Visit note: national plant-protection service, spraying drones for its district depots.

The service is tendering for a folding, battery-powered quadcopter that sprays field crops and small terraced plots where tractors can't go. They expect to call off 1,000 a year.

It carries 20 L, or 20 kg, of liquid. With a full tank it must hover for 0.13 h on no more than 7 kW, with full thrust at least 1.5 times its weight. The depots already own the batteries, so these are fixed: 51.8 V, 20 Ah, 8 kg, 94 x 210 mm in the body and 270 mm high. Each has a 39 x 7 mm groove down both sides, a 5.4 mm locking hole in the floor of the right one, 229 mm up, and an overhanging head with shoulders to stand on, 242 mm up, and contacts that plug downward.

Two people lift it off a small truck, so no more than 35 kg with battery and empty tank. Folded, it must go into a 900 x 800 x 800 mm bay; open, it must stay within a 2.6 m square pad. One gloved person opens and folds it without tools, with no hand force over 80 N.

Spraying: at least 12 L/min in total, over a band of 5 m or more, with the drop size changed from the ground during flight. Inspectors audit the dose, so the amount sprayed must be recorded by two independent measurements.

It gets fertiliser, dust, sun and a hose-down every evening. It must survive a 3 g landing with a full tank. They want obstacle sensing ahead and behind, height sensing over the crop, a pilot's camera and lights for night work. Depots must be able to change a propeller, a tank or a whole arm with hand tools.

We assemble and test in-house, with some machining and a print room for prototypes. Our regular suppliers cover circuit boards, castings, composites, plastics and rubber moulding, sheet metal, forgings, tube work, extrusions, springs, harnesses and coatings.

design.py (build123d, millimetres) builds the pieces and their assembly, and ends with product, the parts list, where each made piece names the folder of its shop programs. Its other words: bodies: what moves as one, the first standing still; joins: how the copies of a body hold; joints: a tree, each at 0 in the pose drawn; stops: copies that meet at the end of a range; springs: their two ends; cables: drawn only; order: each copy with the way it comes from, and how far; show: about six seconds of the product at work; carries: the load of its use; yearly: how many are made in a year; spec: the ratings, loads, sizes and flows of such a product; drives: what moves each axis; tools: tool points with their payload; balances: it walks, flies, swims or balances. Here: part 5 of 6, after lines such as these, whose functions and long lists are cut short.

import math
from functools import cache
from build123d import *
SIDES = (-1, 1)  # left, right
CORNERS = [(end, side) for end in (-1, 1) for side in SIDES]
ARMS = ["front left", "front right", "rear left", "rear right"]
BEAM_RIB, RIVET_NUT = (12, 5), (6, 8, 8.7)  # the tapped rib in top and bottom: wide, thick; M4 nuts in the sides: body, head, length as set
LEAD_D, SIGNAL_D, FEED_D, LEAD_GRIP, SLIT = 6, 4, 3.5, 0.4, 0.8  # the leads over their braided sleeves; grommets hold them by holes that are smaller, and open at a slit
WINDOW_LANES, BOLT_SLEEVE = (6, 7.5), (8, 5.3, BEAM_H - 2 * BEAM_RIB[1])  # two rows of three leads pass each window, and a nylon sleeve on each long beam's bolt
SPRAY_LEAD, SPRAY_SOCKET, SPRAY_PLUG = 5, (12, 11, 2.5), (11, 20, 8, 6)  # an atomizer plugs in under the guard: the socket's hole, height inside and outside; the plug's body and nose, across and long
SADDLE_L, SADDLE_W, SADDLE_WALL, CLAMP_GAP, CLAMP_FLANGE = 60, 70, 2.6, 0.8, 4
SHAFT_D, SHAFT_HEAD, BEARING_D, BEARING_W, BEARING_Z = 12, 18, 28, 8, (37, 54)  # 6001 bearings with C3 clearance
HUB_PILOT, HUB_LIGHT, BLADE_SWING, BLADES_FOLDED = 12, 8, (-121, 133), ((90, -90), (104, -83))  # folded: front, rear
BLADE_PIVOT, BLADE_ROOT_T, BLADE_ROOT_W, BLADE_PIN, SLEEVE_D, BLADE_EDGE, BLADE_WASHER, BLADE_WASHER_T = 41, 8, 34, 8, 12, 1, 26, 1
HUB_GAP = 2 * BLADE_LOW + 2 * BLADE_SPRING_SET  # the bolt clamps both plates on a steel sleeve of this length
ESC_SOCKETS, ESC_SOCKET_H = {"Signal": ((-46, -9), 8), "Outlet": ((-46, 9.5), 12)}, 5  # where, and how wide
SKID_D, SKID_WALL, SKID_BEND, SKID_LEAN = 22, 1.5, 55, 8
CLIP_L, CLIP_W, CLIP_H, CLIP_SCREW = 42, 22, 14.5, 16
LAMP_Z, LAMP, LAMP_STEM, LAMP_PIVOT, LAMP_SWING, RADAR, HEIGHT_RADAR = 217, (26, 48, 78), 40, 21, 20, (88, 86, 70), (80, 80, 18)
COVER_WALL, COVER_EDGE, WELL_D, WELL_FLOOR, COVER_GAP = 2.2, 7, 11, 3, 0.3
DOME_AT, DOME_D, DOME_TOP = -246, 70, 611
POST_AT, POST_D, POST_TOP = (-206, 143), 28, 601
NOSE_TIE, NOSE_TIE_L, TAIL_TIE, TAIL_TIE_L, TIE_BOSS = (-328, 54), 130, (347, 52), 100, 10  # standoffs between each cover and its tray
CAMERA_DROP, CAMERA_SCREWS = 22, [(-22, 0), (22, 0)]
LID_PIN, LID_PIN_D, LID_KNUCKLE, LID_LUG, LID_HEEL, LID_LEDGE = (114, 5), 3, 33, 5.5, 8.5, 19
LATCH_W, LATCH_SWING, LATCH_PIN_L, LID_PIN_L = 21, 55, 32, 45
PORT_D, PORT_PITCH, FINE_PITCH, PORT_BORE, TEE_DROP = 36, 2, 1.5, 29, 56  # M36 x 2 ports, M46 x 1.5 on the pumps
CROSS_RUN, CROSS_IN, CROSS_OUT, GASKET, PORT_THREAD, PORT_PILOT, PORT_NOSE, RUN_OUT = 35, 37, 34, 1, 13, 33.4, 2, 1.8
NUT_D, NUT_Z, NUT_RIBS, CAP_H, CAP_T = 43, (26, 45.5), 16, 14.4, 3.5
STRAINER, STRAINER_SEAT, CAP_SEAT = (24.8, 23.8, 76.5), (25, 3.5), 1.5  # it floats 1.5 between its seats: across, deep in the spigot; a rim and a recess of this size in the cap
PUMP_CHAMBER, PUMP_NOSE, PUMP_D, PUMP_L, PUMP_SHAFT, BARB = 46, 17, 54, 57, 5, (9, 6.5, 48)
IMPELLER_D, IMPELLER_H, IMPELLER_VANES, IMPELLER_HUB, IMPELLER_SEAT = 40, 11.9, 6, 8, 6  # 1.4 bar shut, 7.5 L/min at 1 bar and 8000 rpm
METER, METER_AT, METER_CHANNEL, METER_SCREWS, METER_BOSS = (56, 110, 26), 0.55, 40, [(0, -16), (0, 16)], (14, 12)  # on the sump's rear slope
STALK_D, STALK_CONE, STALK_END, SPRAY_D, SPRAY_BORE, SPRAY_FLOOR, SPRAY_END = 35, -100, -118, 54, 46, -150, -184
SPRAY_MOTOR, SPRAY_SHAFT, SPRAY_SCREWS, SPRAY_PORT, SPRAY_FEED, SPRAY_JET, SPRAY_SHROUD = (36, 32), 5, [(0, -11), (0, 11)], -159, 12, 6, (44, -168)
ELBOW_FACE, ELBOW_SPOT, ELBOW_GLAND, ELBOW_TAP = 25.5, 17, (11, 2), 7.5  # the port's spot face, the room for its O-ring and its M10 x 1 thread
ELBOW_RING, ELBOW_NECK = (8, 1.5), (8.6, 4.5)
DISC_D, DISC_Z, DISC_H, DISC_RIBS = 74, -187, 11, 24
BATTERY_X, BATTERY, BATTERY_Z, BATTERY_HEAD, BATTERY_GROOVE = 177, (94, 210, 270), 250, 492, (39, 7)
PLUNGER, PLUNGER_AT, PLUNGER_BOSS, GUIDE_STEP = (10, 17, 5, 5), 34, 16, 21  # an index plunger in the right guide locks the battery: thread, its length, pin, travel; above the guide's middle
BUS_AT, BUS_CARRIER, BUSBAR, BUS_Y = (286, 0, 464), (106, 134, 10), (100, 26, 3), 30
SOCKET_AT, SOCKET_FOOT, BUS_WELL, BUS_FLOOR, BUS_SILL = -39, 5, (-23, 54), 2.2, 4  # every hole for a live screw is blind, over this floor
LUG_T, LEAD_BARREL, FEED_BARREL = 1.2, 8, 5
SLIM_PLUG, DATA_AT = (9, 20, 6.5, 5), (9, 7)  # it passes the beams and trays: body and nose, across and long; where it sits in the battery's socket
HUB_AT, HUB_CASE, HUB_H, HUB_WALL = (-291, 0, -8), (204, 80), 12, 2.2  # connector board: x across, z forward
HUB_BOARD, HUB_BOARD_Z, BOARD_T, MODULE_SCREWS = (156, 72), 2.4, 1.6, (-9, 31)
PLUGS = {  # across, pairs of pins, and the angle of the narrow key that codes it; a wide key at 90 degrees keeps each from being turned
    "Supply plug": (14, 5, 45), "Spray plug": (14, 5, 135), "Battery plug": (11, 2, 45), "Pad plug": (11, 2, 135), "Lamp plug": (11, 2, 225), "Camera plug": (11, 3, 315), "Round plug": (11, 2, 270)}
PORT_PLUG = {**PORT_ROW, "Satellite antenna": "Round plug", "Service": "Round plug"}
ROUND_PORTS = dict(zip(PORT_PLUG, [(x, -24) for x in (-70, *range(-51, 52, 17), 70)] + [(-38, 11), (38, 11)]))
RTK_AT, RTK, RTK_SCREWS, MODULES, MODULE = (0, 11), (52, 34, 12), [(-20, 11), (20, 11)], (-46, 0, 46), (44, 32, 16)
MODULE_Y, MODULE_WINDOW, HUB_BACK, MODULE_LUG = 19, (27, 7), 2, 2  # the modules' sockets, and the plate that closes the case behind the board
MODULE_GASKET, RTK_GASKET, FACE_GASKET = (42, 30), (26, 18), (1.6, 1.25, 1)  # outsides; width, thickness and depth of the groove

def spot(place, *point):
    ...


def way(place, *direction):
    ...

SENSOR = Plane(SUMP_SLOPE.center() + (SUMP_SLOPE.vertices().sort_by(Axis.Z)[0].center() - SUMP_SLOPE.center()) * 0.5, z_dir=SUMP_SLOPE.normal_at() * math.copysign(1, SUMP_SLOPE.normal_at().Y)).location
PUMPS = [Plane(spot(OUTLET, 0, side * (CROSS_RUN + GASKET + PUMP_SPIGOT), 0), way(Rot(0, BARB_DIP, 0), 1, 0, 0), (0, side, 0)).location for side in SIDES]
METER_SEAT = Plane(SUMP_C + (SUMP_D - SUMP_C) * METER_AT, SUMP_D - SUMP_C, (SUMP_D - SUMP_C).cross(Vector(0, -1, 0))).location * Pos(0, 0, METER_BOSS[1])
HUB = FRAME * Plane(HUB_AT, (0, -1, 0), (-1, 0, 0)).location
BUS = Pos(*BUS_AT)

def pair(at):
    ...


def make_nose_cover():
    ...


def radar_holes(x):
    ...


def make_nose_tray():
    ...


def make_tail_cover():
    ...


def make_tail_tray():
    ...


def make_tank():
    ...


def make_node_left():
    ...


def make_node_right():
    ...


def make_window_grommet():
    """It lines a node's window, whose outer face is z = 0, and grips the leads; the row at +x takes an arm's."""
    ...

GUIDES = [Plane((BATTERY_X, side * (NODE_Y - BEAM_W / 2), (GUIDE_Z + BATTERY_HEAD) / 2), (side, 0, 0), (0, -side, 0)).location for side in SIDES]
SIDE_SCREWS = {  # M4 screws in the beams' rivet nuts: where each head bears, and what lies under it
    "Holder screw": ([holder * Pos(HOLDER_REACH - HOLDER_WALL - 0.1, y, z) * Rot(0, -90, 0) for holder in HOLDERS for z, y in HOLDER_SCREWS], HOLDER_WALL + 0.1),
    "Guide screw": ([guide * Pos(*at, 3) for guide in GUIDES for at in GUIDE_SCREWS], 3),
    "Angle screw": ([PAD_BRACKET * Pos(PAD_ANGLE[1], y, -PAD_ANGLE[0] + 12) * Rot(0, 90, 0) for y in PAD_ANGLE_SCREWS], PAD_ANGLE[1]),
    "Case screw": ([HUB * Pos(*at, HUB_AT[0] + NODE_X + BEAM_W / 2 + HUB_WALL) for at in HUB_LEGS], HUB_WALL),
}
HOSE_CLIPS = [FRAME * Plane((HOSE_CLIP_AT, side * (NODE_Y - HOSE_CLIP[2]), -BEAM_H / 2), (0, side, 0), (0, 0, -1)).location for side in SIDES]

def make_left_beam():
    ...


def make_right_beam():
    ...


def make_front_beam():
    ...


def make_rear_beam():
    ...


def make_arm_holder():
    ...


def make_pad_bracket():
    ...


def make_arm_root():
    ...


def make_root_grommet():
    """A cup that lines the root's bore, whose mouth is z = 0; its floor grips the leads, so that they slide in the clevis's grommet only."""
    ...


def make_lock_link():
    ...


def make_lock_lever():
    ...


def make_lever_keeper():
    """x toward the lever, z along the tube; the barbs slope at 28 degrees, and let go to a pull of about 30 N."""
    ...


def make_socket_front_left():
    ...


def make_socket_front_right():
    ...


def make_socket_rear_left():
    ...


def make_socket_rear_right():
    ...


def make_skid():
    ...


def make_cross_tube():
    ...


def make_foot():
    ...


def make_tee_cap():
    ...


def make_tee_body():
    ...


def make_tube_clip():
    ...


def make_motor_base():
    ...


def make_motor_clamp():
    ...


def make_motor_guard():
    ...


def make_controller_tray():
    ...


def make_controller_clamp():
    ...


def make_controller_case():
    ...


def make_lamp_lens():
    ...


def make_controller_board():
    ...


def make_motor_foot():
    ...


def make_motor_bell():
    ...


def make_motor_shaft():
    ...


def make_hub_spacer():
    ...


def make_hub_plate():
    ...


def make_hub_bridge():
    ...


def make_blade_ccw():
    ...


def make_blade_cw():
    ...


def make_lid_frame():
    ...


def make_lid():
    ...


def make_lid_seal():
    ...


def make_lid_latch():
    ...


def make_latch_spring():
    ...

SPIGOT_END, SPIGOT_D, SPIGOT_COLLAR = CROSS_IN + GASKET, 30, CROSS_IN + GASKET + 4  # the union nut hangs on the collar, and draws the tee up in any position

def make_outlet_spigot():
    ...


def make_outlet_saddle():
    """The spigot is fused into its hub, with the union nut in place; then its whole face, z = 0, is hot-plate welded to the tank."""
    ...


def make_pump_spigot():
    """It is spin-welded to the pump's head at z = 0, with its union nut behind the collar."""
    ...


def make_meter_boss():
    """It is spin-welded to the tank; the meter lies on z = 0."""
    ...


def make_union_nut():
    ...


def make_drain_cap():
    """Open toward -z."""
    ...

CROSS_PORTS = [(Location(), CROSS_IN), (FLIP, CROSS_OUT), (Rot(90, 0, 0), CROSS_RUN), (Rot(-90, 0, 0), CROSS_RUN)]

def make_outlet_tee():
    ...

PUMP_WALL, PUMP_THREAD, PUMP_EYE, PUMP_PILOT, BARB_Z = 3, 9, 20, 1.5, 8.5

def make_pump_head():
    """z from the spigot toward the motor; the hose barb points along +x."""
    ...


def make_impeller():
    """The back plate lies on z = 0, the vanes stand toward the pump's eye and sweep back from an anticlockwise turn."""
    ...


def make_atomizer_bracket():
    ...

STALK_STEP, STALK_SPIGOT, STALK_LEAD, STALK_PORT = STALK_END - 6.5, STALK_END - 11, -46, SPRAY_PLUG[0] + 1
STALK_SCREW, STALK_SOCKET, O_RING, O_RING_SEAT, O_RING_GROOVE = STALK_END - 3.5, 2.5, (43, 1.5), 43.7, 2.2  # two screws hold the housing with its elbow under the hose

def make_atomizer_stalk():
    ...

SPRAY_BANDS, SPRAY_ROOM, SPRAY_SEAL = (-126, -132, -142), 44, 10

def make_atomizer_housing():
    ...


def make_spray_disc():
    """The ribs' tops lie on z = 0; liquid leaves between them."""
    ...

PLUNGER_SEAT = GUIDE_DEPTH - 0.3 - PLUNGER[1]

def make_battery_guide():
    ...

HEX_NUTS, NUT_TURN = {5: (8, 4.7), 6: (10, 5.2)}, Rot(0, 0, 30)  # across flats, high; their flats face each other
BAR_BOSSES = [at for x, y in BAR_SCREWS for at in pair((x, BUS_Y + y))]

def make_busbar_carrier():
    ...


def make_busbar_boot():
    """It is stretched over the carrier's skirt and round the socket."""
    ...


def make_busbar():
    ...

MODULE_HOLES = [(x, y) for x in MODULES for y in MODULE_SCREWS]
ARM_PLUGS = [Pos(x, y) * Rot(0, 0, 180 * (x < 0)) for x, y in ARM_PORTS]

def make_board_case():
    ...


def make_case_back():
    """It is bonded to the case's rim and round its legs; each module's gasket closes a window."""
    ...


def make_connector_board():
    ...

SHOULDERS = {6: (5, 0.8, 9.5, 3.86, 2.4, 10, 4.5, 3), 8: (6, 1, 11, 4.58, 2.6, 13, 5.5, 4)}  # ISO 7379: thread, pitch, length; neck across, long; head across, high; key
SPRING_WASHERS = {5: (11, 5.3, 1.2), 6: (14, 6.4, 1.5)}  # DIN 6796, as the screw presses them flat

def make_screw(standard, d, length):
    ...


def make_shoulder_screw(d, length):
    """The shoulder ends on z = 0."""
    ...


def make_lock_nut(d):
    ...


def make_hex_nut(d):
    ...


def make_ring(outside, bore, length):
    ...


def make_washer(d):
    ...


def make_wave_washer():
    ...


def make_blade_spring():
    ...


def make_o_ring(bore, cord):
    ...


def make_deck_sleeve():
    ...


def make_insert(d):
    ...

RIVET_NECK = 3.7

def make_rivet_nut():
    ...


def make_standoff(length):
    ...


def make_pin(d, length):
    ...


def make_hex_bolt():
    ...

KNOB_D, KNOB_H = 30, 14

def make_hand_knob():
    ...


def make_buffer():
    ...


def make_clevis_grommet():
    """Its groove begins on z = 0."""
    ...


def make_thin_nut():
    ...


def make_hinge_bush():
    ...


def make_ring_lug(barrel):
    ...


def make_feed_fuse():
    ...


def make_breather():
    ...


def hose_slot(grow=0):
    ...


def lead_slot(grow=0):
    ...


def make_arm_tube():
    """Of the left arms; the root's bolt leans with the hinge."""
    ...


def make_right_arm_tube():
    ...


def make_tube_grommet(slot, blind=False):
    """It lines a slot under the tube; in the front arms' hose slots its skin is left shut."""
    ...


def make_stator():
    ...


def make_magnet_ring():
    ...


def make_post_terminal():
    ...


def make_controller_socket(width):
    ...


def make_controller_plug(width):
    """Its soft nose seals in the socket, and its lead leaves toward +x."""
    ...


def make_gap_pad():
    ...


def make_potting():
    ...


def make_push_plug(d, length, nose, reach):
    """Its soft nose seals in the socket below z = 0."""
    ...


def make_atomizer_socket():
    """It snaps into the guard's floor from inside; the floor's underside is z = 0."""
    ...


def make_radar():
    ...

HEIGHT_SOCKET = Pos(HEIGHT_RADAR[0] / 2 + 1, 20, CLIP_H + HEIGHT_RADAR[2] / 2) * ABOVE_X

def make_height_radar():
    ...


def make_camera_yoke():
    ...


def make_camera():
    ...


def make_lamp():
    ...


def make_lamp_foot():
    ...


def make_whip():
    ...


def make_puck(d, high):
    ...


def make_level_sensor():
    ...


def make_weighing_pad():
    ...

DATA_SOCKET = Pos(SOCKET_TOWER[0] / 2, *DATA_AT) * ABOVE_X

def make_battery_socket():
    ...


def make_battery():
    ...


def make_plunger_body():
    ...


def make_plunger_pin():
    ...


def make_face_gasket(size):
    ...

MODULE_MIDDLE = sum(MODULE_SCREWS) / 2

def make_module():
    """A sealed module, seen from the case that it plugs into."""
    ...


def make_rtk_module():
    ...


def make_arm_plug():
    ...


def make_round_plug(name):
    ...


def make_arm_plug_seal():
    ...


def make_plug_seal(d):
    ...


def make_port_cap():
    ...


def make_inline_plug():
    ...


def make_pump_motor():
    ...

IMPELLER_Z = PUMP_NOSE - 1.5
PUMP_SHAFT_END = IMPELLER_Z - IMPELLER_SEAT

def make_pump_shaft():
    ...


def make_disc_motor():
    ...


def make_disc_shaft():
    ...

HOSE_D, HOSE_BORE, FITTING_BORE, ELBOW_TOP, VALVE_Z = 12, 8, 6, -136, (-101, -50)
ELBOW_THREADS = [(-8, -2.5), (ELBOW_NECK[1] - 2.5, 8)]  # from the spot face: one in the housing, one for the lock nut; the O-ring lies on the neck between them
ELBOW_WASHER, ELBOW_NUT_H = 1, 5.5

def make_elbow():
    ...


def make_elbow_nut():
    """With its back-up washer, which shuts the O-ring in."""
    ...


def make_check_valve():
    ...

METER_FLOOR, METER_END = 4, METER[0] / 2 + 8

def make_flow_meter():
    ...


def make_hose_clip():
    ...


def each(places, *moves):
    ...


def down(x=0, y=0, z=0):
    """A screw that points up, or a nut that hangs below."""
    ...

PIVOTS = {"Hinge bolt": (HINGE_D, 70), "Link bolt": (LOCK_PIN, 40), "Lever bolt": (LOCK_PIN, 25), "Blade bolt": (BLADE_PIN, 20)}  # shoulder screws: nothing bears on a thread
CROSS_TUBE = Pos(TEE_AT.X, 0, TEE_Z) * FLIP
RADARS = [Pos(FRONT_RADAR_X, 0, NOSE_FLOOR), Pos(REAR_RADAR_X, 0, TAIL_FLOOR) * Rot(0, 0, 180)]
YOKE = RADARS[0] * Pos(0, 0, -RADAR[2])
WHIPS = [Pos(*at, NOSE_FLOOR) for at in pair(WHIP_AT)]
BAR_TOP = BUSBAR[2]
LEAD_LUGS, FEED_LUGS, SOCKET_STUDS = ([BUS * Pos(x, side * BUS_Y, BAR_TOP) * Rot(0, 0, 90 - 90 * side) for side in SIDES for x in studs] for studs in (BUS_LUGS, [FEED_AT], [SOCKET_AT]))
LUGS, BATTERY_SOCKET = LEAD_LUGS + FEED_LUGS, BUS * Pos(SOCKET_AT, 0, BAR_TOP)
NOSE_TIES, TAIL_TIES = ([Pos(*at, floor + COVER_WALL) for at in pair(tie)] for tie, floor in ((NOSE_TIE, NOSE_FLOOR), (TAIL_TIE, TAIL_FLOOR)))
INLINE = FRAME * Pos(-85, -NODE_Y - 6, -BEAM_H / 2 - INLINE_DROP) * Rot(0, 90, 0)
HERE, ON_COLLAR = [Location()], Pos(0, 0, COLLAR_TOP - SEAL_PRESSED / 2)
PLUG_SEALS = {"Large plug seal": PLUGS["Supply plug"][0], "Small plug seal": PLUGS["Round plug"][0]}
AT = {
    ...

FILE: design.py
    "Flow meter": [METER_SEAT], "Meter boss": each([METER_SEAT], *[Pos(*at) for at in METER_SCREWS]), "Meter screw": each([METER_SEAT], *[Pos(*at, METER_FLOOR) for at in METER_SCREWS]), "Hose clip": HOSE_CLIPS,
    "Pump spigot": PUMPS, "Pump head": PUMPS, "Impeller": each(PUMPS, down(z=IMPELLER_Z)), "Impeller screw": each(PUMPS, down(z=IMPELLER_Z - IMPELLER_HUB)), "Pump motor": PUMPS, "Pump shaft": PUMPS, "Level sensor": [SENSOR], "Payload plug": [INLINE],
    # battery bay, electronics and covers
    "Plunger body": [GUIDES[1] * down(0, PLUNGER_AT, PLUNGER_SEAT)], "Plunger pin": [GUIDES[1] * down(0, PLUNGER_AT, PLUNGER_SEAT)], "Busbar boot": [BUS],
    "Battery guide": GUIDES, "Battery": [Pos(BATTERY_X, 0, BATTERY_Z)], "Busbar carrier": [BUS], "Busbar": [BUS * down(0, -BUS_Y, BAR_TOP), BUS * Pos(0, BUS_Y, 0)],
    "Bar screw": [BUS * Pos(*at, BAR_TOP) for at in BAR_BOSSES], "Battery socket": [BATTERY_SOCKET], "Socket nut": each(SOCKET_STUDS, NUT_TURN * down(z=-BAR_TOP)),
    "Socket washer": each(SOCKET_STUDS, Pos(0, 0, SOCKET_FOOT)), "Socket screw": each(SOCKET_STUDS, Pos(0, 0, SOCKET_FOOT + SPRING_WASHERS[6][2])),
    "Cable lug": LEAD_LUGS, "Feed fuse": FEED_LUGS[:1], "Feed lug": FEED_LUGS[1:], "Lug nut": each(LUGS, NUT_TURN * down(z=-BAR_TOP)),
    "Lug washer": each(LUGS, Pos(0, 0, LUG_T)), "Lug screw": each(LUGS, Pos(0, 0, LUG_T + SPRING_WASHERS[5][2])),
    "Slim plug": [*RADARS, CROSS_TUBE * HEIGHT_SOCKET, BATTERY_SOCKET * DATA_SOCKET],
    "Board case": [HUB], "Case back": [HUB], "Connector board": [HUB * Pos(0, 0, HUB_BOARD_Z)],
    **{name: [HUB * Pos(x, 0, -HUB_BACK)] for name, x in zip(("Power module", "Flight controller", "Radio module"), MODULES)},
    "Module gasket": [HUB * Pos(x, MODULE_MIDDLE, -HUB_BACK - FACE_GASKET[2]) for x in MODULES], "RTK gasket": [HUB * down(*RTK_AT, HUB_H + FACE_GASKET[2])],
    "Module screw": [HUB * down(*at, -HUB_BACK - MODULE_LUG) for at in MODULE_HOLES], "RTK module": [HUB * Pos(*RTK_AT, HUB_H)], "RTK screw": [HUB * Pos(*at, HUB_H + 3) for at in RTK_SCREWS],
    "Arm plug seal": each(each([HUB], *ARM_PLUGS), ON_COLLAR),
    **{name: [HUB * Pos(*at) * ON_COLLAR for port, at in ROUND_PORTS.items() if PLUGS[PORT_PLUG[port]][0] == d and port != "Service"] for name, d in PLUG_SEALS.items()},
    "Arm plug": each([HUB], *ARM_PLUGS), "Port cap": [HUB * Pos(*ROUND_PORTS["Service"])],
    **{plug: [HUB * Pos(*at) for port, at in ROUND_PORTS.items() if PORT_PLUG[port] == plug and port != "Service"] for plug in PLUGS},
    "Nose cover": HERE, "Nose tray": HERE, "Tail cover": HERE, "Tail tray": HERE, "Nose standoff": NOSE_TIES, "Tail standoff": TAIL_TIES,
    "Cover insert": each(NOSE_TIES, down(z=NOSE_TIE_L)) + each(TAIL_TIES, down(z=TAIL_TIE_L)), "Tie screw": each(NOSE_TIES + TAIL_TIES, down(z=-COVER_WALL)),
    "Radar": RADARS, "Radar screw": each(RADARS, *[Pos(*at, COVER_WALL) for at in radar_holes(0)]),
    "Camera yoke": [YOKE], "Camera": [YOKE * Pos(0, 0, -CAMERA_DROP)], "Camera screw": [YOKE * down(*at, -3) for at in CAMERA_SCREWS],
    "Whip antenna": WHIPS, "Antenna nut": each(WHIPS, Pos(0, 0, COVER_WALL)),
    "RTK antenna": [Pos(*at, POST_TOP - COVER_WALL) for at in pair(POST_AT)], "Satellite antenna": [Pos(DOME_AT, 0, DOME_TOP - COVER_WALL)],
}
SCREWS = {  # standard, diameter, length
    "Node bolt": ("ISO4762", 5, 75), "Leg bolt": ("ISO7380", 5, 40), "Foot bolt": ("ISO7380", 4, 35), "Tee screw": ("TAPPING", 3.5, 16), "Clip screw": ("ISO4762", 4, 25),
    **dict.fromkeys(SIDE_SCREWS, ("ISO7380", 4, 12)), **dict.fromkeys(("Carrier screw", "Tray screw", "Cover screw", "Front pad screw", "Hose screw"), ("ISO7380", 4, 8)), "Pad screw": ("ISO7380", 4, 10),
    "Root bolt": ("ISO4762", 4, 55), "Board screw": ("ISO4762", 2.5, 6), "Controller screw": ("ISO4762", 3, 16), "Strap screw": ("TAPPING", 3.5, 19), "Motor screw": ("ISO4762", 5, 12), "Saddle screw": ("TAPPING", 4.2, 22), "Guard screw": ("TAPPING", 4.2, 22), "Bracket screw": ("TAPPING", 4.2, 22),
    "Shaft screw": ("ISO7380", 5, 10), "Hub screw": ("ISO4762", 4, 25), "Disc motor screw": ("ISO4762", 3, 25), "Disc screw": ("ISO7380", 3, 10), "Stalk screw": ("ISO7380", 3, 6), "Meter screw": ("TAPPING", 4.2, 13),
    "Socket screw": ("ISO4762", 6, 16), "Lug screw": ("ISO7380", 5, 12), "Bar screw": ("TAPPING", 2.9, 9.5), "Module screw": ("TAPPING", 2.9, 13), "RTK screw": ("TAPPING", 2.9, 9.5),
    "Impeller screw": ("ISO7380", 3, 8), "Tie screw": ("ISO7380", 4, 10), "Radar screw": ("ISO4762", 4, 10), "Camera screw": ("ISO7380", 3, 8),
}
NUTS = {"Leg nut": 5, "Foot nut": 4, "Hinge nut": 6, "Root nut": 4, "Link nut": 5, "Lever nut": 5, "Blade nut": 6}
PLAIN_WASHERS = {"Hinge washer": 8, "Link washer": 6, "Lever washer": 6, "Nut washer": 6, "Pivot washer": 6}


def standard_part(name):
    if name in SCREWS:
        return make_screw(*SCREWS[name])
    if name in PIVOTS:
        return make_shoulder_screw(*PIVOTS[name])
    return make_lock_nut(NUTS[name]) if name in NUTS else make_washer(PLAIN_WASHERS[name])


def copies(name, piece=None):
    piece = piece or standard_part(name)
    return [place * piece for place in AT[name]]


if __name__ == "__main__":
    assembly = Compound(children=[
        *copies("Left beam", make_left_beam()),  # Left beam
        *copies("Right beam", make_right_beam()),  # Right beam
        *copies("Front beam", make_front_beam()),  # Front beam
        *copies("Rear beam", make_rear_beam()),  # Rear beam
        *copies("Left node", make_node_left()),  # Left node
        *copies("Right node", make_node_right()),  # Right node
        *copies("Node bolt"),  # Node bolt
        *copies("Arm holder", make_arm_holder()),  # Arm holder
        *copies("Grommet", make_clevis_grommet()),  # Grommet
        *copies("Window grommet", make_window_grommet()),  # Window grommet
        *copies("Bolt sleeve", make_ring(*BOLT_SLEEVE)),  # Bolt sleeve
        *copies("Holder screw"),  # Holder screw
        *copies("Guide screw"),  # Guide screw
        *copies("Angle screw"),  # Angle screw
        *copies("Case screw"),  # Case screw
        *copies("Pad screw"),  # Pad screw
        *copies("Carrier screw"),  # Carrier screw
        *copies("Tray screw"),  # Tray screw
        *copies("Cover screw"),  # Cover screw
        *copies("Rivet nut", make_rivet_nut()),  # Rivet nut
        *copies("Skid", make_skid()),  # Skid
        *copies("Front left socket", make_socket_front_left()),  # Front left socket
        *copies("Front right socket", make_socket_front_right()),  # Front right socket
        *copies("Rear left socket", make_socket_rear_left()),  # Rear left socket
        *copies("Rear right socket", make_socket_rear_right()),  # Rear right socket
        *copies("Leg bolt"),  # Leg bolt
        *copies("Leg nut"),  # Leg nut
        *copies("Foot", make_foot()),  # Foot
        *copies("Foot sleeve", make_ring(10, 4.3, SKID_D)),  # Foot sleeve
        *copies("Foot bolt"),  # Foot bolt
        *copies("Foot nut"),  # Foot nut
        *copies("Tee cap", make_tee_cap()),  # Tee cap
        *copies("Tee body", make_tee_body()),  # Tee body
        *copies("Tee screw"),  # Tee screw
        *copies("Cross tube", make_cross_tube()),  # Cross tube
        *copies("Tube clip", make_tube_clip()),  # Tube clip
        *copies("Clip screw"),  # Clip screw
        *copies("Height radar", make_height_radar()),  # Height radar
        *copies("Lamp foot", make_lamp_foot()),  # Lamp foot
        *copies("Lamp", make_lamp()),  # Lamp
        *copies("Arm root", make_arm_root()),  # Arm root
        *copies("Hinge bush", make_hinge_bush()),  # Hinge bush
        *copies("Arm tube", make_arm_tube()),  # Arm tube
        *copies("Right arm tube", make_right_arm_tube()),  # Right arm tube

        *copies("Blind grommet", make_tube_grommet(hose_slot, blind=True)),  # Blind grommet
        *copies("Hose grommet", make_tube_grommet(hose_slot)),  # Hose grommet
        *copies("Port grommet", make_tube_grommet(lead_slot)),  # Port grommet
        *copies("Root grommet", make_root_grommet()),  # Root grommet
        *copies("Stop buffer", make_buffer()),  # Stop buffer
        *copies("Hinge washer"),  # Hinge washer
        *copies("Hinge bolt"),  # Hinge bolt
        *copies("Hinge nut"),  # Hinge nut
        *copies("Root bolt"),  # Root bolt
        *copies("Root nut"),  # Root nut
        *copies("Lock link", make_lock_link()),  # Lock link
        *copies("Link washer"),  # Link washer
        *copies("Link bolt"),  # Link bolt
        *copies("Link nut"),  # Link nut
        *copies("Lock lever", make_lock_lever()),  # Lock lever
        *copies("Lever washer"),  # Lever washer
        *copies("Lever bolt"),  # Lever bolt
        *copies("Lever nut"),  # Lever nut
        *copies("Lever keeper", make_lever_keeper()),  # Lever keeper
        *copies("Controller tray", make_controller_tray()),  # Controller tray
        *copies("Controller clamp", make_controller_clamp()),  # Controller clamp
        *copies("Controller case", make_controller_case()),  # Controller case
        *copies("Controller board", make_controller_board()),  # Controller board
        *copies("Lamp lens", make_lamp_lens()),  # Lamp lens
        *copies("Post terminal", make_post_terminal()),  # Post terminal
        *copies("Signal socket", make_controller_socket(ESC_SOCKETS["Signal"][1])),  # Signal socket
        *copies("Signal plug", make_controller_plug(ESC_SOCKETS["Signal"][1])),  # Signal plug
        *copies("Outlet socket", make_controller_socket(ESC_SOCKETS["Outlet"][1])),  # Outlet socket
        *copies("Outlet plug", make_controller_plug(ESC_SOCKETS["Outlet"][1])),  # Outlet plug
        *copies("Gap pad", make_gap_pad()),  # Gap pad
        *copies("Board screw"),  # Board screw
        *copies("Potting", make_potting()),  # Potting
        *copies("Controller screw"),  # Controller screw
        *copies("Motor base", make_motor_base()),  # Motor base
        *copies("Motor clamp", make_motor_clamp()),  # Motor clamp
        *copies("Motor guard", make_motor_guard()),  # Motor guard
        *copies("Deck sleeve", make_deck_sleeve()),  # Deck sleeve
        *copies("Motor screw"),  # Motor screw
        *copies("Saddle screw"),  # Saddle screw
        *copies("Strap screw"),  # Strap screw
        *copies("Guard screw"),  # Guard screw
        *copies("Motor foot", make_motor_foot()),  # Motor foot
        *copies("Stator", make_stator()),  # Stator
        *copies("Wave washer", make_wave_washer()),  # Wave washer
        *copies("Bearing outer ring", make_ring(BEARING_D, 17.7, BEARING_W)),  # Bearing outer ring
        *copies("Bearing inner ring", make_ring(17.1, SHAFT_D, BEARING_W)),  # Bearing inner ring
        *copies("Bearing spacer", make_ring(16, SHAFT_D + 0.1, BEARING_Z[1] - BEARING_Z[0] - BEARING_W)),  # Bearing spacer
        *copies("Motor shaft", make_motor_shaft()),  # Motor shaft
        *copies("Motor bell", make_motor_bell()),  # Motor bell
        *copies("Magnet ring", make_magnet_ring()),  # Magnet ring
        *copies("Shaft washer", make_ring(15, 5.3, 1.2)),  # Shaft washer
        *copies("Shaft screw"),  # Shaft screw
        *copies("Hub spacer", make_hub_spacer()),  # Hub spacer
        *copies("Hub plate", make_hub_plate()),  # Hub plate
        *copies("Hub screw"),  # Hub screw
        *copies("Hub bridge", make_hub_bridge()),  # Hub bridge
        *copies("Blade sleeve", make_ring(SLEEVE_D, BLADE_PIN + 0.1, HUB_GAP)),  # Blade sleeve
        *copies("Blade washer", make_ring(BLADE_WASHER, SLEEVE_D + 0.2, BLADE_WASHER_T)),  # Blade washer
        *copies("Thrust washer", make_ring(BLADE_WASHER, SLEEVE_D + 0.2, BLADE_WASHER_T)),  # Thrust washer
        *copies("Blade spring", make_blade_spring()),  # Blade spring
        *copies("Blade bolt"),  # Blade bolt
        *copies("Nut washer"),  # Nut washer
        *copies("Blade nut"),  # Blade nut
        *copies("Clockwise blade", make_blade_cw()),  # Clockwise blade
        *copies("Anticlockwise blade", make_blade_ccw()),  # Anticlockwise blade
        *copies("Atomizer bracket", make_atomizer_bracket()),  # Atomizer bracket
        *copies("Bracket screw"),  # Bracket screw
        *copies("Pivot bolt", make_hex_bolt()),  # Pivot bolt
        *copies("Pivot washer"),  # Pivot washer
        *copies("Pivot spring", make_ring(12, 6.4, 0.5)),  # Pivot spring
        *copies("Pivot nut", make_hand_knob()),  # Pivot nut
        *copies("Lead grommet", make_ring(STALK_PORT + 0.6, SPRAY_LEAD - LEAD_GRIP, 6)),  # Lead grommet
        *copies("Atomizer socket", make_atomizer_socket()),  # Atomizer socket
        *copies("Atomizer plug", make_push_plug(*SPRAY_PLUG)),  # Atomizer plug
        *copies("Atomizer stalk", make_atomizer_stalk()),  # Atomizer stalk
        *copies("Atomizer housing", make_atomizer_housing()),  # Atomizer housing
        *copies("Disc motor", make_disc_motor()),  # Disc motor
        *copies("Disc shaft", make_disc_shaft()),  # Disc shaft
        *copies("Shaft seal", make_ring(SPRAY_SEAL, SPRAY_SHAFT, 4)),  # Shaft seal
        *copies("Stalk seal", make_o_ring(*O_RING)),  # Stalk seal
        *copies("Stalk screw"),  # Stalk screw
        *copies("Sealing washer", make_ring(6.5, 3.1, 1)),  # Sealing washer
        *copies("Disc motor screw"),  # Disc motor screw
        *copies("Spray disc", make_spray_disc()),  # Spray disc
        *copies("Disc screw"),  # Disc screw
        *copies("Elbow", make_elbow()),  # Elbow
        *copies("Elbow nut", make_elbow_nut()),  # Elbow nut
        *copies("Elbow seal", make_o_ring(*ELBOW_RING)),  # Elbow seal
        *copies("Short hose", make_ring(HOSE_D, HOSE_BORE, VALVE_Z[0] - ELBOW_TOP)),  # Short hose
        *copies("Check valve", make_check_valve()),  # Check valve
        *copies("Tank", make_tank()),  # Tank
        *copies("Weighing pad", make_weighing_pad()),  # Weighing pad
        *copies("Pad bracket", make_pad_bracket()),  # Pad bracket
        *copies("Front pad screw"),  # Front pad screw
        *copies("Lid frame", make_lid_frame()),  # Lid frame
        *copies("Lid", make_lid()),  # Lid
        *copies("Lid seal", make_lid_seal()),  # Lid seal
        *copies("Lid latch", make_lid_latch()),  # Lid latch
        *copies("Latch spring", make_latch_spring()),  # Latch spring
        *copies("Lid pin", make_pin(LID_PIN_D, LID_PIN_L)),  # Lid pin
        *copies("Latch pin", make_pin(LID_PIN_D, LATCH_PIN_L)),  # Latch pin
        *copies("Breather valve", make_breather()),  # Breather valve
        *copies("Outlet spigot", make_outlet_spigot()),  # Outlet spigot
        *copies("Outlet saddle", make_outlet_saddle()),  # Outlet saddle
        *copies("Union nut", make_union_nut()),  # Union nut
        *copies("Outlet tee", make_outlet_tee()),  # Outlet tee
        *copies("Drain cap", make_drain_cap()),  # Drain cap
        *copies("Strainer", make_ring(*STRAINER)),  # Strainer
        *copies("Port gasket", make_ring(PORT_PILOT, PORT_BORE, GASKET + 0.2)),  # Port gasket
        *copies("Pump gasket", make_ring(PUMP_CHAMBER - 0.2, IMPELLER_D + 1.5, GASKET + 0.2)),  # Pump gasket
        *copies("Pump spigot", make_pump_spigot()),  # Pump spigot
        *copies("Pump head", make_pump_head()),  # Pump head
        *copies("Impeller", make_impeller()),  # Impeller
        *copies("Impeller screw"),  # Impeller screw
        *copies("Pump motor", make_pump_motor()),  # Pump motor
        *copies("Pump shaft", make_pump_shaft()),  # Pump shaft
        *copies("Meter boss", make_meter_boss()),  # Meter boss
        *copies("Flow meter", make_flow_meter()),  # Flow meter
        *copies("Meter screw"),  # Meter screw
        *copies("Hose clip", make_hose_clip()),  # Hose clip
        *copies("Hose screw"),  # Hose screw
        *copies("Level sensor", make_level_sensor()),  # Level sensor
        *copies("Payload plug", make_inline_plug()),  # Payload plug
        *copies("Battery guide", make_battery_guide()),  # Battery guide
        *copies("Plunger body", make_plunger_body()),  # Plunger body
        *copies("Plunger pin", make_plunger_pin()),  # Plunger pin
        *copies("Battery", make_battery()),  # Battery
        *copies("Busbar carrier", make_busbar_carrier()),  # Busbar carrier
        *copies("Busbar", make_busbar()),  # Busbar
        *copies("Bar screw"),  # Bar screw
        *copies("Battery socket", make_battery_socket()),  # Battery socket
        *copies("Socket screw"),  # Socket screw
        *copies("Socket washer", make_ring(*SPRING_WASHERS[6])),  # Socket washer
        *copies("Socket nut", make_hex_nut(6)),  # Socket nut
        *copies("Cable lug", make_ring_lug(LEAD_BARREL)),  # Cable lug
        *copies("Feed fuse", make_feed_fuse()),  # Feed fuse
        *copies("Feed lug", make_ring_lug(FEED_BARREL)),  # Feed lug
        *copies("Lug screw"),  # Lug screw
        *copies("Lug washer", make_ring(*SPRING_WASHERS[5])),  # Lug washer
        *copies("Lug nut", make_hex_nut(5)),  # Lug nut
        *copies("Slim plug", make_push_plug(*SLIM_PLUG)),  # Slim plug
        *copies("Busbar boot", make_busbar_boot()),  # Busbar boot
        *copies("Board case", make_board_case()),  # Board case
        *copies("Case back", make_case_back()),  # Case back
        *copies("Connector board", make_connector_board()),  # Connector board
        *copies("Power module", make_module()),  # Power module
        *copies("Flight controller", make_module()),  # Flight controller
        *copies("Radio module", make_module()),  # Radio module
        *copies("Module screw"),  # Module screw
        *copies("Module gasket", make_face_gasket(MODULE_GASKET)),  # Module gasket
        *copies("RTK gasket", make_face_gasket(RTK_GASKET)),  # RTK gasket
        *copies("RTK module", make_rtk_module()),  # RTK module
        *copies("RTK screw"),  # RTK screw
        *copies("Arm plug seal", make_arm_plug_seal()),  # Arm plug seal
        *copies("Large plug seal", make_plug_seal(PLUG_SEALS["Large plug seal"])),  # Large plug seal
        *copies("Small plug seal", make_plug_seal(PLUG_SEALS["Small plug seal"])),  # Small plug seal
        *copies("Arm plug", make_arm_plug()),  # Arm plug
        *copies("Supply plug", make_round_plug("Supply plug")),  # Supply plug
        *copies("Spray plug", make_round_plug("Spray plug")),  # Spray plug
        *copies("Battery plug", make_round_plug("Battery plug")),  # Battery plug
        *copies("Pad plug", make_round_plug("Pad plug")),  # Pad plug
        *copies("Lamp plug", make_round_plug("Lamp plug")),  # Lamp plug
        *copies("Camera plug", make_round_plug("Camera plug")),  # Camera plug
        *copies("Round plug", make_round_plug("Round plug")),  # Round plug
        *copies("Port cap", make_port_cap()),  # Port cap
        *copies("Nose cover", make_nose_cover()),  # Nose cover
        *copies("Nose tray", make_nose_tray()),  # Nose tray
        *copies("Tail cover", make_tail_cover()),  # Tail cover
        *copies("Tail tray", make_tail_tray()),  # Tail tray
        *copies("Nose standoff", make_standoff(NOSE_TIE_L)),  # Nose standoff
        *copies("Tail standoff", make_standoff(TAIL_TIE_L)),  # Tail standoff
        *copies("Cover insert", make_insert(4)),  # Cover insert
        *copies("Tie screw"),  # Tie screw
        *copies("Radar", make_radar()),  # Radar
        *copies("Radar screw"),  # Radar screw
        *copies("Camera yoke", make_camera_yoke()),  # Camera yoke
        *copies("Camera", make_camera()),  # Camera
        *copies("Camera screw"),  # Camera screw
        *copies("Whip antenna", make_whip()),  # Whip antenna
        *copies("Antenna nut", make_thin_nut()),  # Antenna nut
        *copies("RTK antenna", make_puck(15, 30)),  # RTK antenna
        *copies("Satellite antenna", make_puck(50, 12)),  # Satellite antenna
    ])


BLACK, PAINTED, DARK, GREY, BLADE_GREY = "#29292b anodised", "#2b2b2d paint", "#2b2b2d plastic", "#9393a2 plastic", "#63626b plastic"
MADE = {
    "Left beam": ("left_beam", "aluminium 6063-T6", BLACK),
    "Right beam": ("right_beam", "aluminium 6063-T6", BLACK),
    "Front beam": ("front_beam", "aluminium 6063-T6", BLACK),
    "Rear beam": ("rear_beam", "aluminium 6063-T6", BLACK),
    "Left node": ("node_left", "aluminium 6061-T6", BLACK),
    "Right node": ("node_right", "aluminium 6061-T6", BLACK),
    "Arm holder": ("arm_holder", "TPU", DARK),
    "Window grommet": ("window_grommet", "rubber EPDM", "black rubber"),
    "Root grommet": ("root_grommet", "rubber EPDM", "black rubber"),
    "Skid": ("skid", "aluminium 6063-T6", BLACK),
    "Front left socket": ("socket_front_left", "aluminium A380", PAINTED),
    "Front right socket": ("socket_front_right", "aluminium A380", PAINTED),
    "Rear left socket": ("socket_rear_left", "aluminium A380", PAINTED),
    "Rear right socket": ("socket_rear_right", "aluminium A380", PAINTED),
    "Foot": ("foot", "rubber EPDM", "black rubber"),
    "Tee cap": ("tee_cap", "PA6-GF30", DARK),
    "Tee body": ("tee_body", "PA6-GF30", DARK),
    "Cross tube": ("cross_tube", "aluminium 6063-T6", BLACK),
    "Tube clip": ("tube_clip", "aluminium 6063-T6", BLACK),
    "Arm root": ("arm_root", "aluminium 6061-T6", BLACK),
    "Lock link": ("lock_link", "stainless steel 304", "blackened steel"),
    "Lock lever": ("lock_lever", "aluminium 6061-T6", BLACK),
    "Lever keeper": ("lever_keeper", "TPU", DARK),
    "Controller tray": ("controller_tray", "PA6-GF30", DARK),
    "Controller clamp": ("controller_clamp", "PA6-GF30", DARK),
    "Controller case": ("controller_case", "aluminium A380", PAINTED),
    "Controller board": ("controller_board", "FR4", "green plastic"),
    "Lamp lens": ("lamp_lens", "PC", "clear"),
    "Motor base": ("motor_base", "PA6-GF30", DARK),
    "Motor clamp": ("motor_clamp", "PA6-GF30", DARK),
    "Motor guard": ("motor_guard", "PA6", DARK),
    "Motor foot": ("motor_foot", "aluminium 6061-T6", BLACK),
    "Motor shaft": ("motor_shaft", "stainless steel 303", "stainless steel"),
    "Motor bell": ("motor_bell", "aluminium 6061-T6", BLACK),
    "Hub spacer": ("hub_spacer", "aluminium 6061-T6", BLACK),
    "Hub plate": ("hub_plate", "aluminium 6061-T6", BLACK),
    "Hub bridge": ("hub_bridge", "aluminium 6061-T6", BLACK),
    "Clockwise blade": ("blade_cw", "PA6-GF30", BLADE_GREY),
    "Anticlockwise blade": ("blade_ccw", "PA6-GF30", BLADE_GREY),
    "Atomizer bracket": ("atomizer_bracket", "PA6-GF30", DARK),
    "Atomizer stalk": ("atomizer_stalk", "PA6-GF30", DARK),
    "Atomizer housing": ("atomizer_housing", "aluminium 6061-T6", BLACK),
    "Spray disc": ("spray_disc", "acetal (POM)", DARK),
    "Tank": ("tank", "HDPE", "#c4c4cc plastic"),
    "Pad bracket": ("pad_bracket", "aluminium 6063-T6", BLACK),
    "Lid frame": ("lid_frame", "HDPE", DARK),
    "Lid": ("lid", "PP", DARK),
    "Lid seal": ("lid_seal", "foam", "black rubber"),
    "Lid latch": ("lid_latch", "aluminium 6063-T6", "aluminium"),
    "Latch spring": ("latch_spring", "stainless spring steel 301", "stainless steel"),
    "Outlet spigot": ("outlet_spigot", "HDPE", "#c4c4cc plastic"),
    "Outlet saddle": ("outlet_saddle", "HDPE", "#c4c4cc plastic"),
    "Union nut": ("union_nut", "PP-GF30", DARK),
    "Outlet tee": ("outlet_tee", "PP-GF30", DARK),
    "Drain cap": ("drain_cap", "PP-GF30", DARK),
    "Pump spigot": ("pump_spigot", "PP-GF30", DARK),
    "Meter boss": ("meter_boss", "HDPE", "#c4c4cc plastic"),
    "Pump head": ("pump_head", "PP-GF30", DARK),
    "Impeller": ("impeller", "acetal (POM)", "white plastic"),
    "Battery guide": ("battery_guide", "PA6-GF30", DARK),
    "Busbar carrier": ("busbar_carrier", "PA6-GF30 V0", DARK),
    "Busbar": ("busbar", "copper", "copper"),
    "Busbar boot": ("busbar_boot", "TPU", DARK),
    "Board case": ("board_case", "PC-ABS V0", DARK),
    "Case back": ("case_back", "PC-ABS V0", DARK),
    "Connector board": ("connector_board", "FR4", "green plastic"),
    "Nose cover": ("nose_cover", "ASA", GREY),
    "Nose tray": ("nose_tray", "ASA", GREY),
    "Tail cover": ("tail_cover", "ASA", GREY),
    "Tail tray": ("tail_tray", "ASA", GREY),
}


def thread(male, d, pitch, start, end):
    return {"male": male, "d": d, "pitch": pitch, "from": list(start), "to": list(end)}


def tapped(d, pitch, spots, z0, z1):
    return [thread(False, d, pitch, (*at, z0), (*at, z1)) for at in spots]


def unit(name, finish, grams, material=None, **more):
    return {"bought": name, "finish": finish, "grams": grams, **({"material": material} if material else {}), **more}


CLIP_HOLES = [(k * CLIP_SCREW, 0) for k in SIDES]
MOTOR_SET = "frameless brushless outrunner motor 109 x 15, 95 KV, 54 V 1400 W, potted stator and magnet ring"
PUMP_SET, DISC_SET = "sealed brushless pump motor 54 V 60 W, 8000 rpm, with driver and lip seal", "brushless motor 36 x 32, 54 V 200 W, with driver for PWM"
LAMP_SET, CAMERA_SET = "LED headlamp 54 V 40 W on a torque hinge with tube saddle", "1080p camera on a one-axis servo gimbal, 12 V 4 W"
PLUNGER_SET = "index plunger M10x1, pin 5, travel 5, with rest position"
ELBOW_SET = "positionable elbow hose barb M10x1 with lock nut and back-up washer, hose 8 mm, PP"
PLUG_COLOURS = {"Supply plug": "#d9a52e plastic", "Round plug": "#d9a52e plastic", "Camera plug": "#2f9e63 plastic"}
BOUGHT = {
    **{name: {"bought": f"{standard} {'' if standard == 'TAPPING' else 'M'}{d}x{length}", "material": "stainless steel 304", "finish": "stainless steel"} for name, (standard, d, length) in SCREWS.items()},
    **{name: {"bought": f"ISO10511 M{d}", "material": "stainless steel 304", "finish": "stainless steel"} for name, d in NUTS.items()},
    **{name: {"bought": f"ISO7089 M{d}", "material": "stainless steel 304", "finish": "stainless steel"} for name, d in PLAIN_WASHERS.items()},
    **{name: unit(f"shoulder screw {d} x {length}, M{m}, ISO 7379, 12.9, zinc flake", "zinc steel", round(0.0062 * d * d * (length + 18), 1), "alloy steel 12.9", threads=[thread(True, m, pitch, (0, 0, -neck), (0, 0, -reach))])
       for name, (d, length) in PIVOTS.items() for m, pitch, reach, _, neck, *_ in [SHOULDERS[d]]},
    "Pivot bolt": {"bought": "ISO4017 M6x20", "material": "stainless steel 304"}, "Pivot nut": unit(f"round hand knob {KNOB_D} with grip, through insert M6", DARK, 7, "PA6-GF30", threads=tapped(6, 1, [(0, 0)], 0, KNOB_H)),
    "Pivot spring": {"bought": "DIN137 M6"}, "Antenna nut": {"bought": "ISO4035 M8"},
    "Cover insert": {"bought": "INSERT M4x8"},
    **{f"{use} nut": {"bought": f"ISO4032 M{d}", "material": "stainless steel 304", "finish": "stainless steel"} for use, d in (("Lug", 5), ("Socket", 6))},
    **{f"{use} washer": unit(f"conical spring washer DIN 6796 for M{d}, stainless", "stainless steel", grams, "stainless spring steel 301") for use, d, grams in (("Lug", 5, 0.7), ("Socket", 6, 1.4))},
    "Stop buffer": unit("round polyurethane buffer 12 x 8, 90 Shore A, 500 N at 1.2 mm", "black rubber", 1.1, "TPU"), "Bolt sleeve": unit("spacer sleeve 8 x 5.3 x 50, nylon", DARK, 1.6, "PA6"),
    **{name: unit(f"knurled hinge pin 3 x {length}, stainless", "stainless steel", round(length * 0.055, 1), "stainless steel 304") for name, length in (("Lid pin", LID_PIN_L), ("Latch pin", LATCH_PIN_L))},
    **{name: unit(f"male-female hexagon standoff M4 x {length} + 7, 7 across flats, aluminium", "aluminium", round(length * 0.113), "aluminium 6061-T6",
                  threads=tapped(4, 0.7, [(0, 0)], 0, 10) + [thread(True, 4, 0.7, (0, 0, length), (0, 0, length + 7))]) for name, length in (("Nose standoff", NOSE_TIE_L), ("Tail standoff", TAIL_TIE_L))},
    "Rivet nut": unit("blind rivet nut M4, countersunk head, knurled, sheet 1.5-3.5, stainless", "stainless steel", 1.1, "stainless steel 304", threads=tapped(4, 0.7, [(0, 0)], -RIVET_NECK, -RIVET_NUT[2])),
    "Bearing spacer": unit("ground spacer ring 12.1 x 16 x 9, stainless", "stainless steel", 6, "stainless steel 420"),
    "Bearing outer ring": {"bought": "BEARING 6001"}, "Bearing inner ring": {"bought": "BEARING 6001"},
    "Hinge bush": unit("flanged plain bush 8 x 10 x 10, flange 15, plastic", "dark grey plastic", 0.55, "filled pa6 with solid lubricant"),
    "Foot sleeve": unit("spacer sleeve 10 x 4.3 x 22, nylon", DARK, 1.6, "PA6"), "Blade sleeve": unit("ground spacer sleeve 12 x 8.1 x 12, stainless", "stainless steel", 5.7, "stainless steel 420"),
    "Blade spring": unit("disc spring DIN 2093 C, 25 x 12.2 x 0.7, 565 N at 0.6 mm, stainless", "stainless steel", 2.05, "stainless spring steel 301", flexible=True),
    "Wave washer": unit("wave spring washer for bearing 6001, 27.6 x 23 x 0.3, 40 N", "bright steel", 0.431, "spring steel", flexible=True),
    "Deck sleeve": unit("flanged compression limiter 8 x 5.3 x 4, flange 11 x 1, stainless", "stainless steel", 1.5, "stainless steel 304"),
    "Shaft washer": unit("large washer 5.3 x 15 x 1.2, ISO 7093", "stainless steel", 1.5, "stainless steel 304"), "Blade washer": unit("friction washer 12.2 x 26 x 1, nylon", DARK, 0.5, "PA6"),
    "Thrust washer": unit("hardened thrust washer 12.2 x 26 x 1, stainless", "stainless steel", 3.2, "stainless steel 420"),
    **{name: unit(f"carbon fibre tube 40 x 37, cut to 547, slotted and drilled {hand}-handed", "#2f2f32 plastic", 152, "carbon fibre") for name, hand in (("Arm tube", "left"), ("Right arm tube", "right"))},
    **{name: unit(f"oval {kind} grommet for a 38 x 16 slot", "black rubber", 1.5, "rubber EPDM") for name, kind in (("Blind grommet", "blind"), ("Hose grommet", "open"))},
    "Port grommet": unit("oblong open grommet for a 34 x 22 slot", "black rubber", 1.5, "rubber EPDM"),
    "Stator": unit(MOTOR_SET, "copper", 610), "Magnet ring": unit(MOTOR_SET, "#29292b paint", 290),
    "Post terminal": unit("booted post terminal 5 mm, 130 A, on which its lead is plugged", "black rubber", 5, "brass"),
    **{f"{use} socket": unit(f"keyed board socket, {poles} poles of 3.5 A at 2 mm", DARK, 1) for use, poles in (("Signal", 4), ("Outlet", 8))},
    **{f"{use} plug": unit(f"sealed keyed angle plug, {poles} poles of 3.5 A at 2 mm", DARK, 1.5, "TPU") for use, poles in (("Signal", 4), ("Outlet", 8))},  # the front arms' outlet plugs are blind
    "Gap pad": unit("thermal gap pad 32 x 10 x 1, 6 W/mK, 4 kV, adhesive on one side", "grey plastic", 1, "silicone"), "Potting": unit("water-clear two-part silicone potting resin for LEDs", "clear", 42, "silicone"),
    "Atomizer socket": unit("sealed snap-in panel socket for a 12 mm hole, 2 poles of 12 A and 2 for signals", "black rubber", 3, "TPU"),
    "Atomizer plug": unit("sealed push-in plug 11, 2 poles of 12 A and 2 for signals", "black rubber", 4, "TPU"), "Slim plug": unit("sealed push-in plug 9, 4 poles of 3 A", "black rubber", 2, "TPU"),
    "Radar": unit("4D obstacle radar 12 V 6 W, CAN", DARK, 360, threads=tapped(4, 0.7, radar_holes(0), 0, -10) + tapped(3, 0.5, CAMERA_SCREWS, -RADAR[2], 8 - RADAR[2])),
    "Height radar": unit("altitude radar 12 V 2 W, CAN, with tube saddle", DARK, 110, threads=tapped(4, 0.7, CLIP_HOLES, CLAMP_GAP / 2, CLIP_H - 2)),
    "Camera yoke": unit(CAMERA_SET, DARK, 45), "Camera": unit(CAMERA_SET, DARK, 30),
    "Lamp": unit(LAMP_SET, "#3a3a3c paint", 130, "aluminium A380"), "Lamp foot": unit(LAMP_SET, PAINTED, 20, "aluminium A380", threads=tapped(4, 0.7, CLIP_HOLES, CLAMP_GAP / 2, CLIP_H - 2)),
    "Whip antenna": unit("whip antenna 2.4 GHz, M8 bulkhead", DARK, 22, threads=[thread(True, 8, 1.25, (0, 0, 0), (0, 0, 9))]),
    "RTK antenna": unit("helical RTK antenna 15 x 30", DARK, 12), "Satellite antenna": unit("GNSS antenna with compass 50 x 12", DARK, 35),
    "Weighing pad": unit("load cell pad 30 kg", "aluminium", 45, "aluminium 6061-T6"), "Level sensor": unit("optical empty-tank sensor, push-in, with rubber grommet for a 12 mm hole, 12 V", DARK, 10, "rubber FKM"),
    "Breather valve": unit("duckbill breather valve for a 6 mm hole, FKM", "black rubber", 0.5, "rubber FKM"), "Lead grommet": unit("slit rubber sleeve grommet for a 12 mm hole, 12.6 x 4.6 x 6", "black rubber", 1.2, "rubber FKM"),
    "Payload plug": unit("sealed in-line connector, 6 poles, 10 A, in a self-adhesive cradle", "black rubber", 30),
    "Battery": unit("lithium battery 14S 51.8 V 20 Ah, 300 A peak, with switch, precharge, fuse, protection and thermistor", "#c9c9d4 plastic", 8000),
    "Plunger body": unit(PLUNGER_SET, "zinc steel", 10, "zinc steel", threads=[thread(True, PLUNGER[0], 1, (0, 0, -1), (0, 0, -PLUNGER[1]))]), "Plunger pin": unit(PLUNGER_SET, DARK, 10, "steel pin, blackened, with a pa6 knob"),
    "Battery socket": unit("battery socket 60 V 300 A with floating blades, data pins and two solid copper feet for M6", DARK, 85), "Cable lug": unit("ring terminal M5, 6 mm2, tinned copper, with heat-shrink boot", "tin", 5, "copper"),
    "Feed lug": unit("ring terminal M5, 2.5 mm2, tinned copper, with heat-shrink boot", "tin", 2, "copper"), "Feed fuse": unit("stud-mounted fuse holder M5 with 20 A 80 V blade fuse", DARK, 7),
    "Power module": unit("power management module 60 V to 12 V 5 A, fused", "#29292b paint", 60), "Flight controller": unit("flight controller module 12 V 3 W with IMU, three fault-protected CAN channels and five PWM outputs", "#29292b paint", 55),
    "Radio module": unit("radio and video link module 12 V 6 W", "#29292b paint", 55), "RTK module": unit("RTK receiver module 12 V 2 W", DARK, 45),
    "Arm plug": unit("overmoulded keyed plug, 6 poles, latching", "#3d9bd9 plastic", 9), "Arm plug seal": unit("flat seal for an 18 x 13 plug, 1.25 thick, silicone", "black rubber", 0.2, "silicone"),
    **{name: unit(f"flat seal for a round plug {d}, 1.25 thick, silicone", "black rubber", round(d / 85, 2), "silicone") for name, d in PLUG_SEALS.items()},
    **{name: unit(f"overmoulded round plug {d}, {2 * pairs} poles of 3 A, coded at {code} degrees, latching", PLUG_COLOURS.get(name, "#b3261e plastic"), d - 6) for name, (d, pairs, code) in PLUGS.items()},
    **{name: unit(f"face gasket {w} x {h} x 1.25, silicone", "black rubber", round((w + h) / 220, 1), "silicone") for name, (w, h) in (("Module gasket", MODULE_GASKET), ("RTK gasket", RTK_GASKET))},
    "Port cap": unit("blanking cap for an 11 mm port", "black rubber", 2, "TPU"), "Grommet": unit("flanged rubber grommet for a 24 mm hole in an 8 mm wall, bore 20", "black rubber", 2.5, "rubber EPDM"),
    "Pump motor": unit(PUMP_SET, "#55555a paint", 320, threads=[thread(True, PUMP_CHAMBER, FINE_PITCH, (0, 0, PUMP_NOSE), (0, 0, PUMP_NOSE + PUMP_THREAD))]),
    "Pump shaft": unit(PUMP_SET, "stainless steel", 10, "stainless steel 316", threads=tapped(3, 0.5, [(0, 0)], PUMP_SHAFT_END, PUMP_SHAFT_END + 8)),
    "Disc motor": unit(DISC_SET, "aluminium", 110, threads=tapped(3, 0.5, SPRAY_SCREWS, SPRAY_FLOOR, SPRAY_FLOOR + 8)),
    "Disc shaft": unit(DISC_SET, "stainless steel", 11, "stainless steel 316", threads=tapped(3, 0.5, [(0, 0)], DISC_Z - 8, DISC_Z + 1)),
    "Shaft seal": unit("shaft seal 5 x 10 x 4, FKM", "black rubber", 0.5, "rubber FKM"), "Strainer": unit("strainer tube 24.8 x 76.5 with plain end bands, 50 mesh", "stainless steel", 9, "stainless steel 316"),
    "Port gasket": unit("flat sealing ring 33.4 x 29 x 1.2, FKM", "black rubber", 0.7, "rubber FKM"), "Pump gasket": unit("flat sealing ring 45.8 x 41.5 x 1.2, FKM", "black rubber", 0.7, "rubber FKM"),
    "Elbow": unit(ELBOW_SET, DARK, 4, "PP", threads=[thread(True, 10, 1, (ELBOW_FACE + end, 0, SPRAY_PORT), (ELBOW_FACE + start, 0, SPRAY_PORT)) for start, end in ELBOW_THREADS]),
    "Elbow nut": unit(ELBOW_SET, DARK, 0.5, "PP", threads=tapped(10, 1, [(0, 0)], ELBOW_WASHER, ELBOW_NUT_H)), "Elbow seal": {"bought": "ORING 8x1.5", "material": "rubber FKM"},
    "Stalk seal": {"bought": "ORING 43x1.5", "material": "rubber FKM"}, "Sealing washer": unit("bonded sealing washer 3.1 x 6.5 x 1, stainless with an FKM lip", "stainless steel", 0.2, "stainless steel 316"),
    "Flow meter": unit("two-channel electromagnetic flow meter 12 V 1 W, CAN, 0.3 to 12 L/min, with quick couplings for 8 mm hose", DARK, 190, "PP"),
    "Hose clip": unit("nylon P-clip 12 mm, 10 wide, M4, black", "black plastic", 0.95, "PA6", flexible=True),
    "Short hose": unit("polyurethane hose 12 x 8", "#e4e4ea plastic", 3, "TPU"), "Check valve": unit("in-line anti-drip check valve, hose 8 mm, PP", DARK, 10, "PP"),
}
THREADS = {  # between made pieces
    "Union nut": [thread(False, PORT_D, PORT_PITCH, (0, 0, NUT_Z[0]), (0, 0, SPIGOT_COLLAR - RUN_OUT))],
    "Outlet tee": [thread(True, PORT_D, PORT_PITCH, spot(turn, 0, 0, length - PORT_THREAD), spot(turn, 0, 0, length - PORT_NOSE)) for turn, length in CROSS_PORTS],
    "Drain cap": [thread(False, PORT_D, PORT_PITCH, (0, 0, 0), (0, 0, CAP_H - CAP_T - RUN_OUT))],
    "Pump head": [thread(False, PUMP_CHAMBER, FINE_PITCH, (0, 0, PUMP_NOSE - 1), (0, 0, PUMP_NOSE + PUMP_THREAD))],
}
SIDE_NAMES = ["left", "right"]


def every(*names):
    return [f"{name}-{n + 1}" for name in names for n in range(len(AT[name]))]


def share(k, parts, *names):
    """The copies that belong to the k-th of so many equal assemblies."""
    return [copy for name in names for n in [len(AT[name]) // parts] for copy in every(name)[k * n:(k + 1) * n]]


def place_of(copy):
    name, _, number = copy.rpartition("-")
    return AT[name][int(number) - 1]


def blade(n):
    return f"Anticlockwise blade-{n - 1}" if 2 <= n < 6 else f"Clockwise blade-{n + 1 if n < 2 else n - 3}"


def blades_folded(k):
    end, side = CORNERS[k]
    return {f"{ARMS[k]} blade {b + 1}": end * side * BLADES_FOLDED[end > 0][b if end == side else 1 - b] for b in (0, 1)}


def node(k):
    return f"{SIDE_NAMES[k % 2].capitalize()} node-{k // 2 + 1}"


def arm_tube(k):
    return f"{('Arm tube', 'Right arm tube')[k % 2]}-{k // 2 + 1}"


def tube_grommet(k):
    return f"{('Blind', 'Hose')[k // 2]} grommet-{k % 2 + 1}"


def xyz(v):
    return [round(c, 4) for c in v]


def hinge(name, on, place, axis=(0, 0, 1), **more):
    return {"name": name, "type": "hinge", "on": on, "moves": name, "at": xyz(place.position), "axis": xyz(way(place, *axis)), **more}


# Glue on a screw is medium thread locker, which every screw in metal without a lock nut gets; only those at the motors are listed
bodies, joints, stops, springs, drives = {"frame": []}, [], [], [], []
joins = [[node(k), f"{which} beam-1", "glue"] for k in range(4) for which in (SIDE_NAMES[k % 2].capitalize(), ("Front", "Rear")[k // 2])]
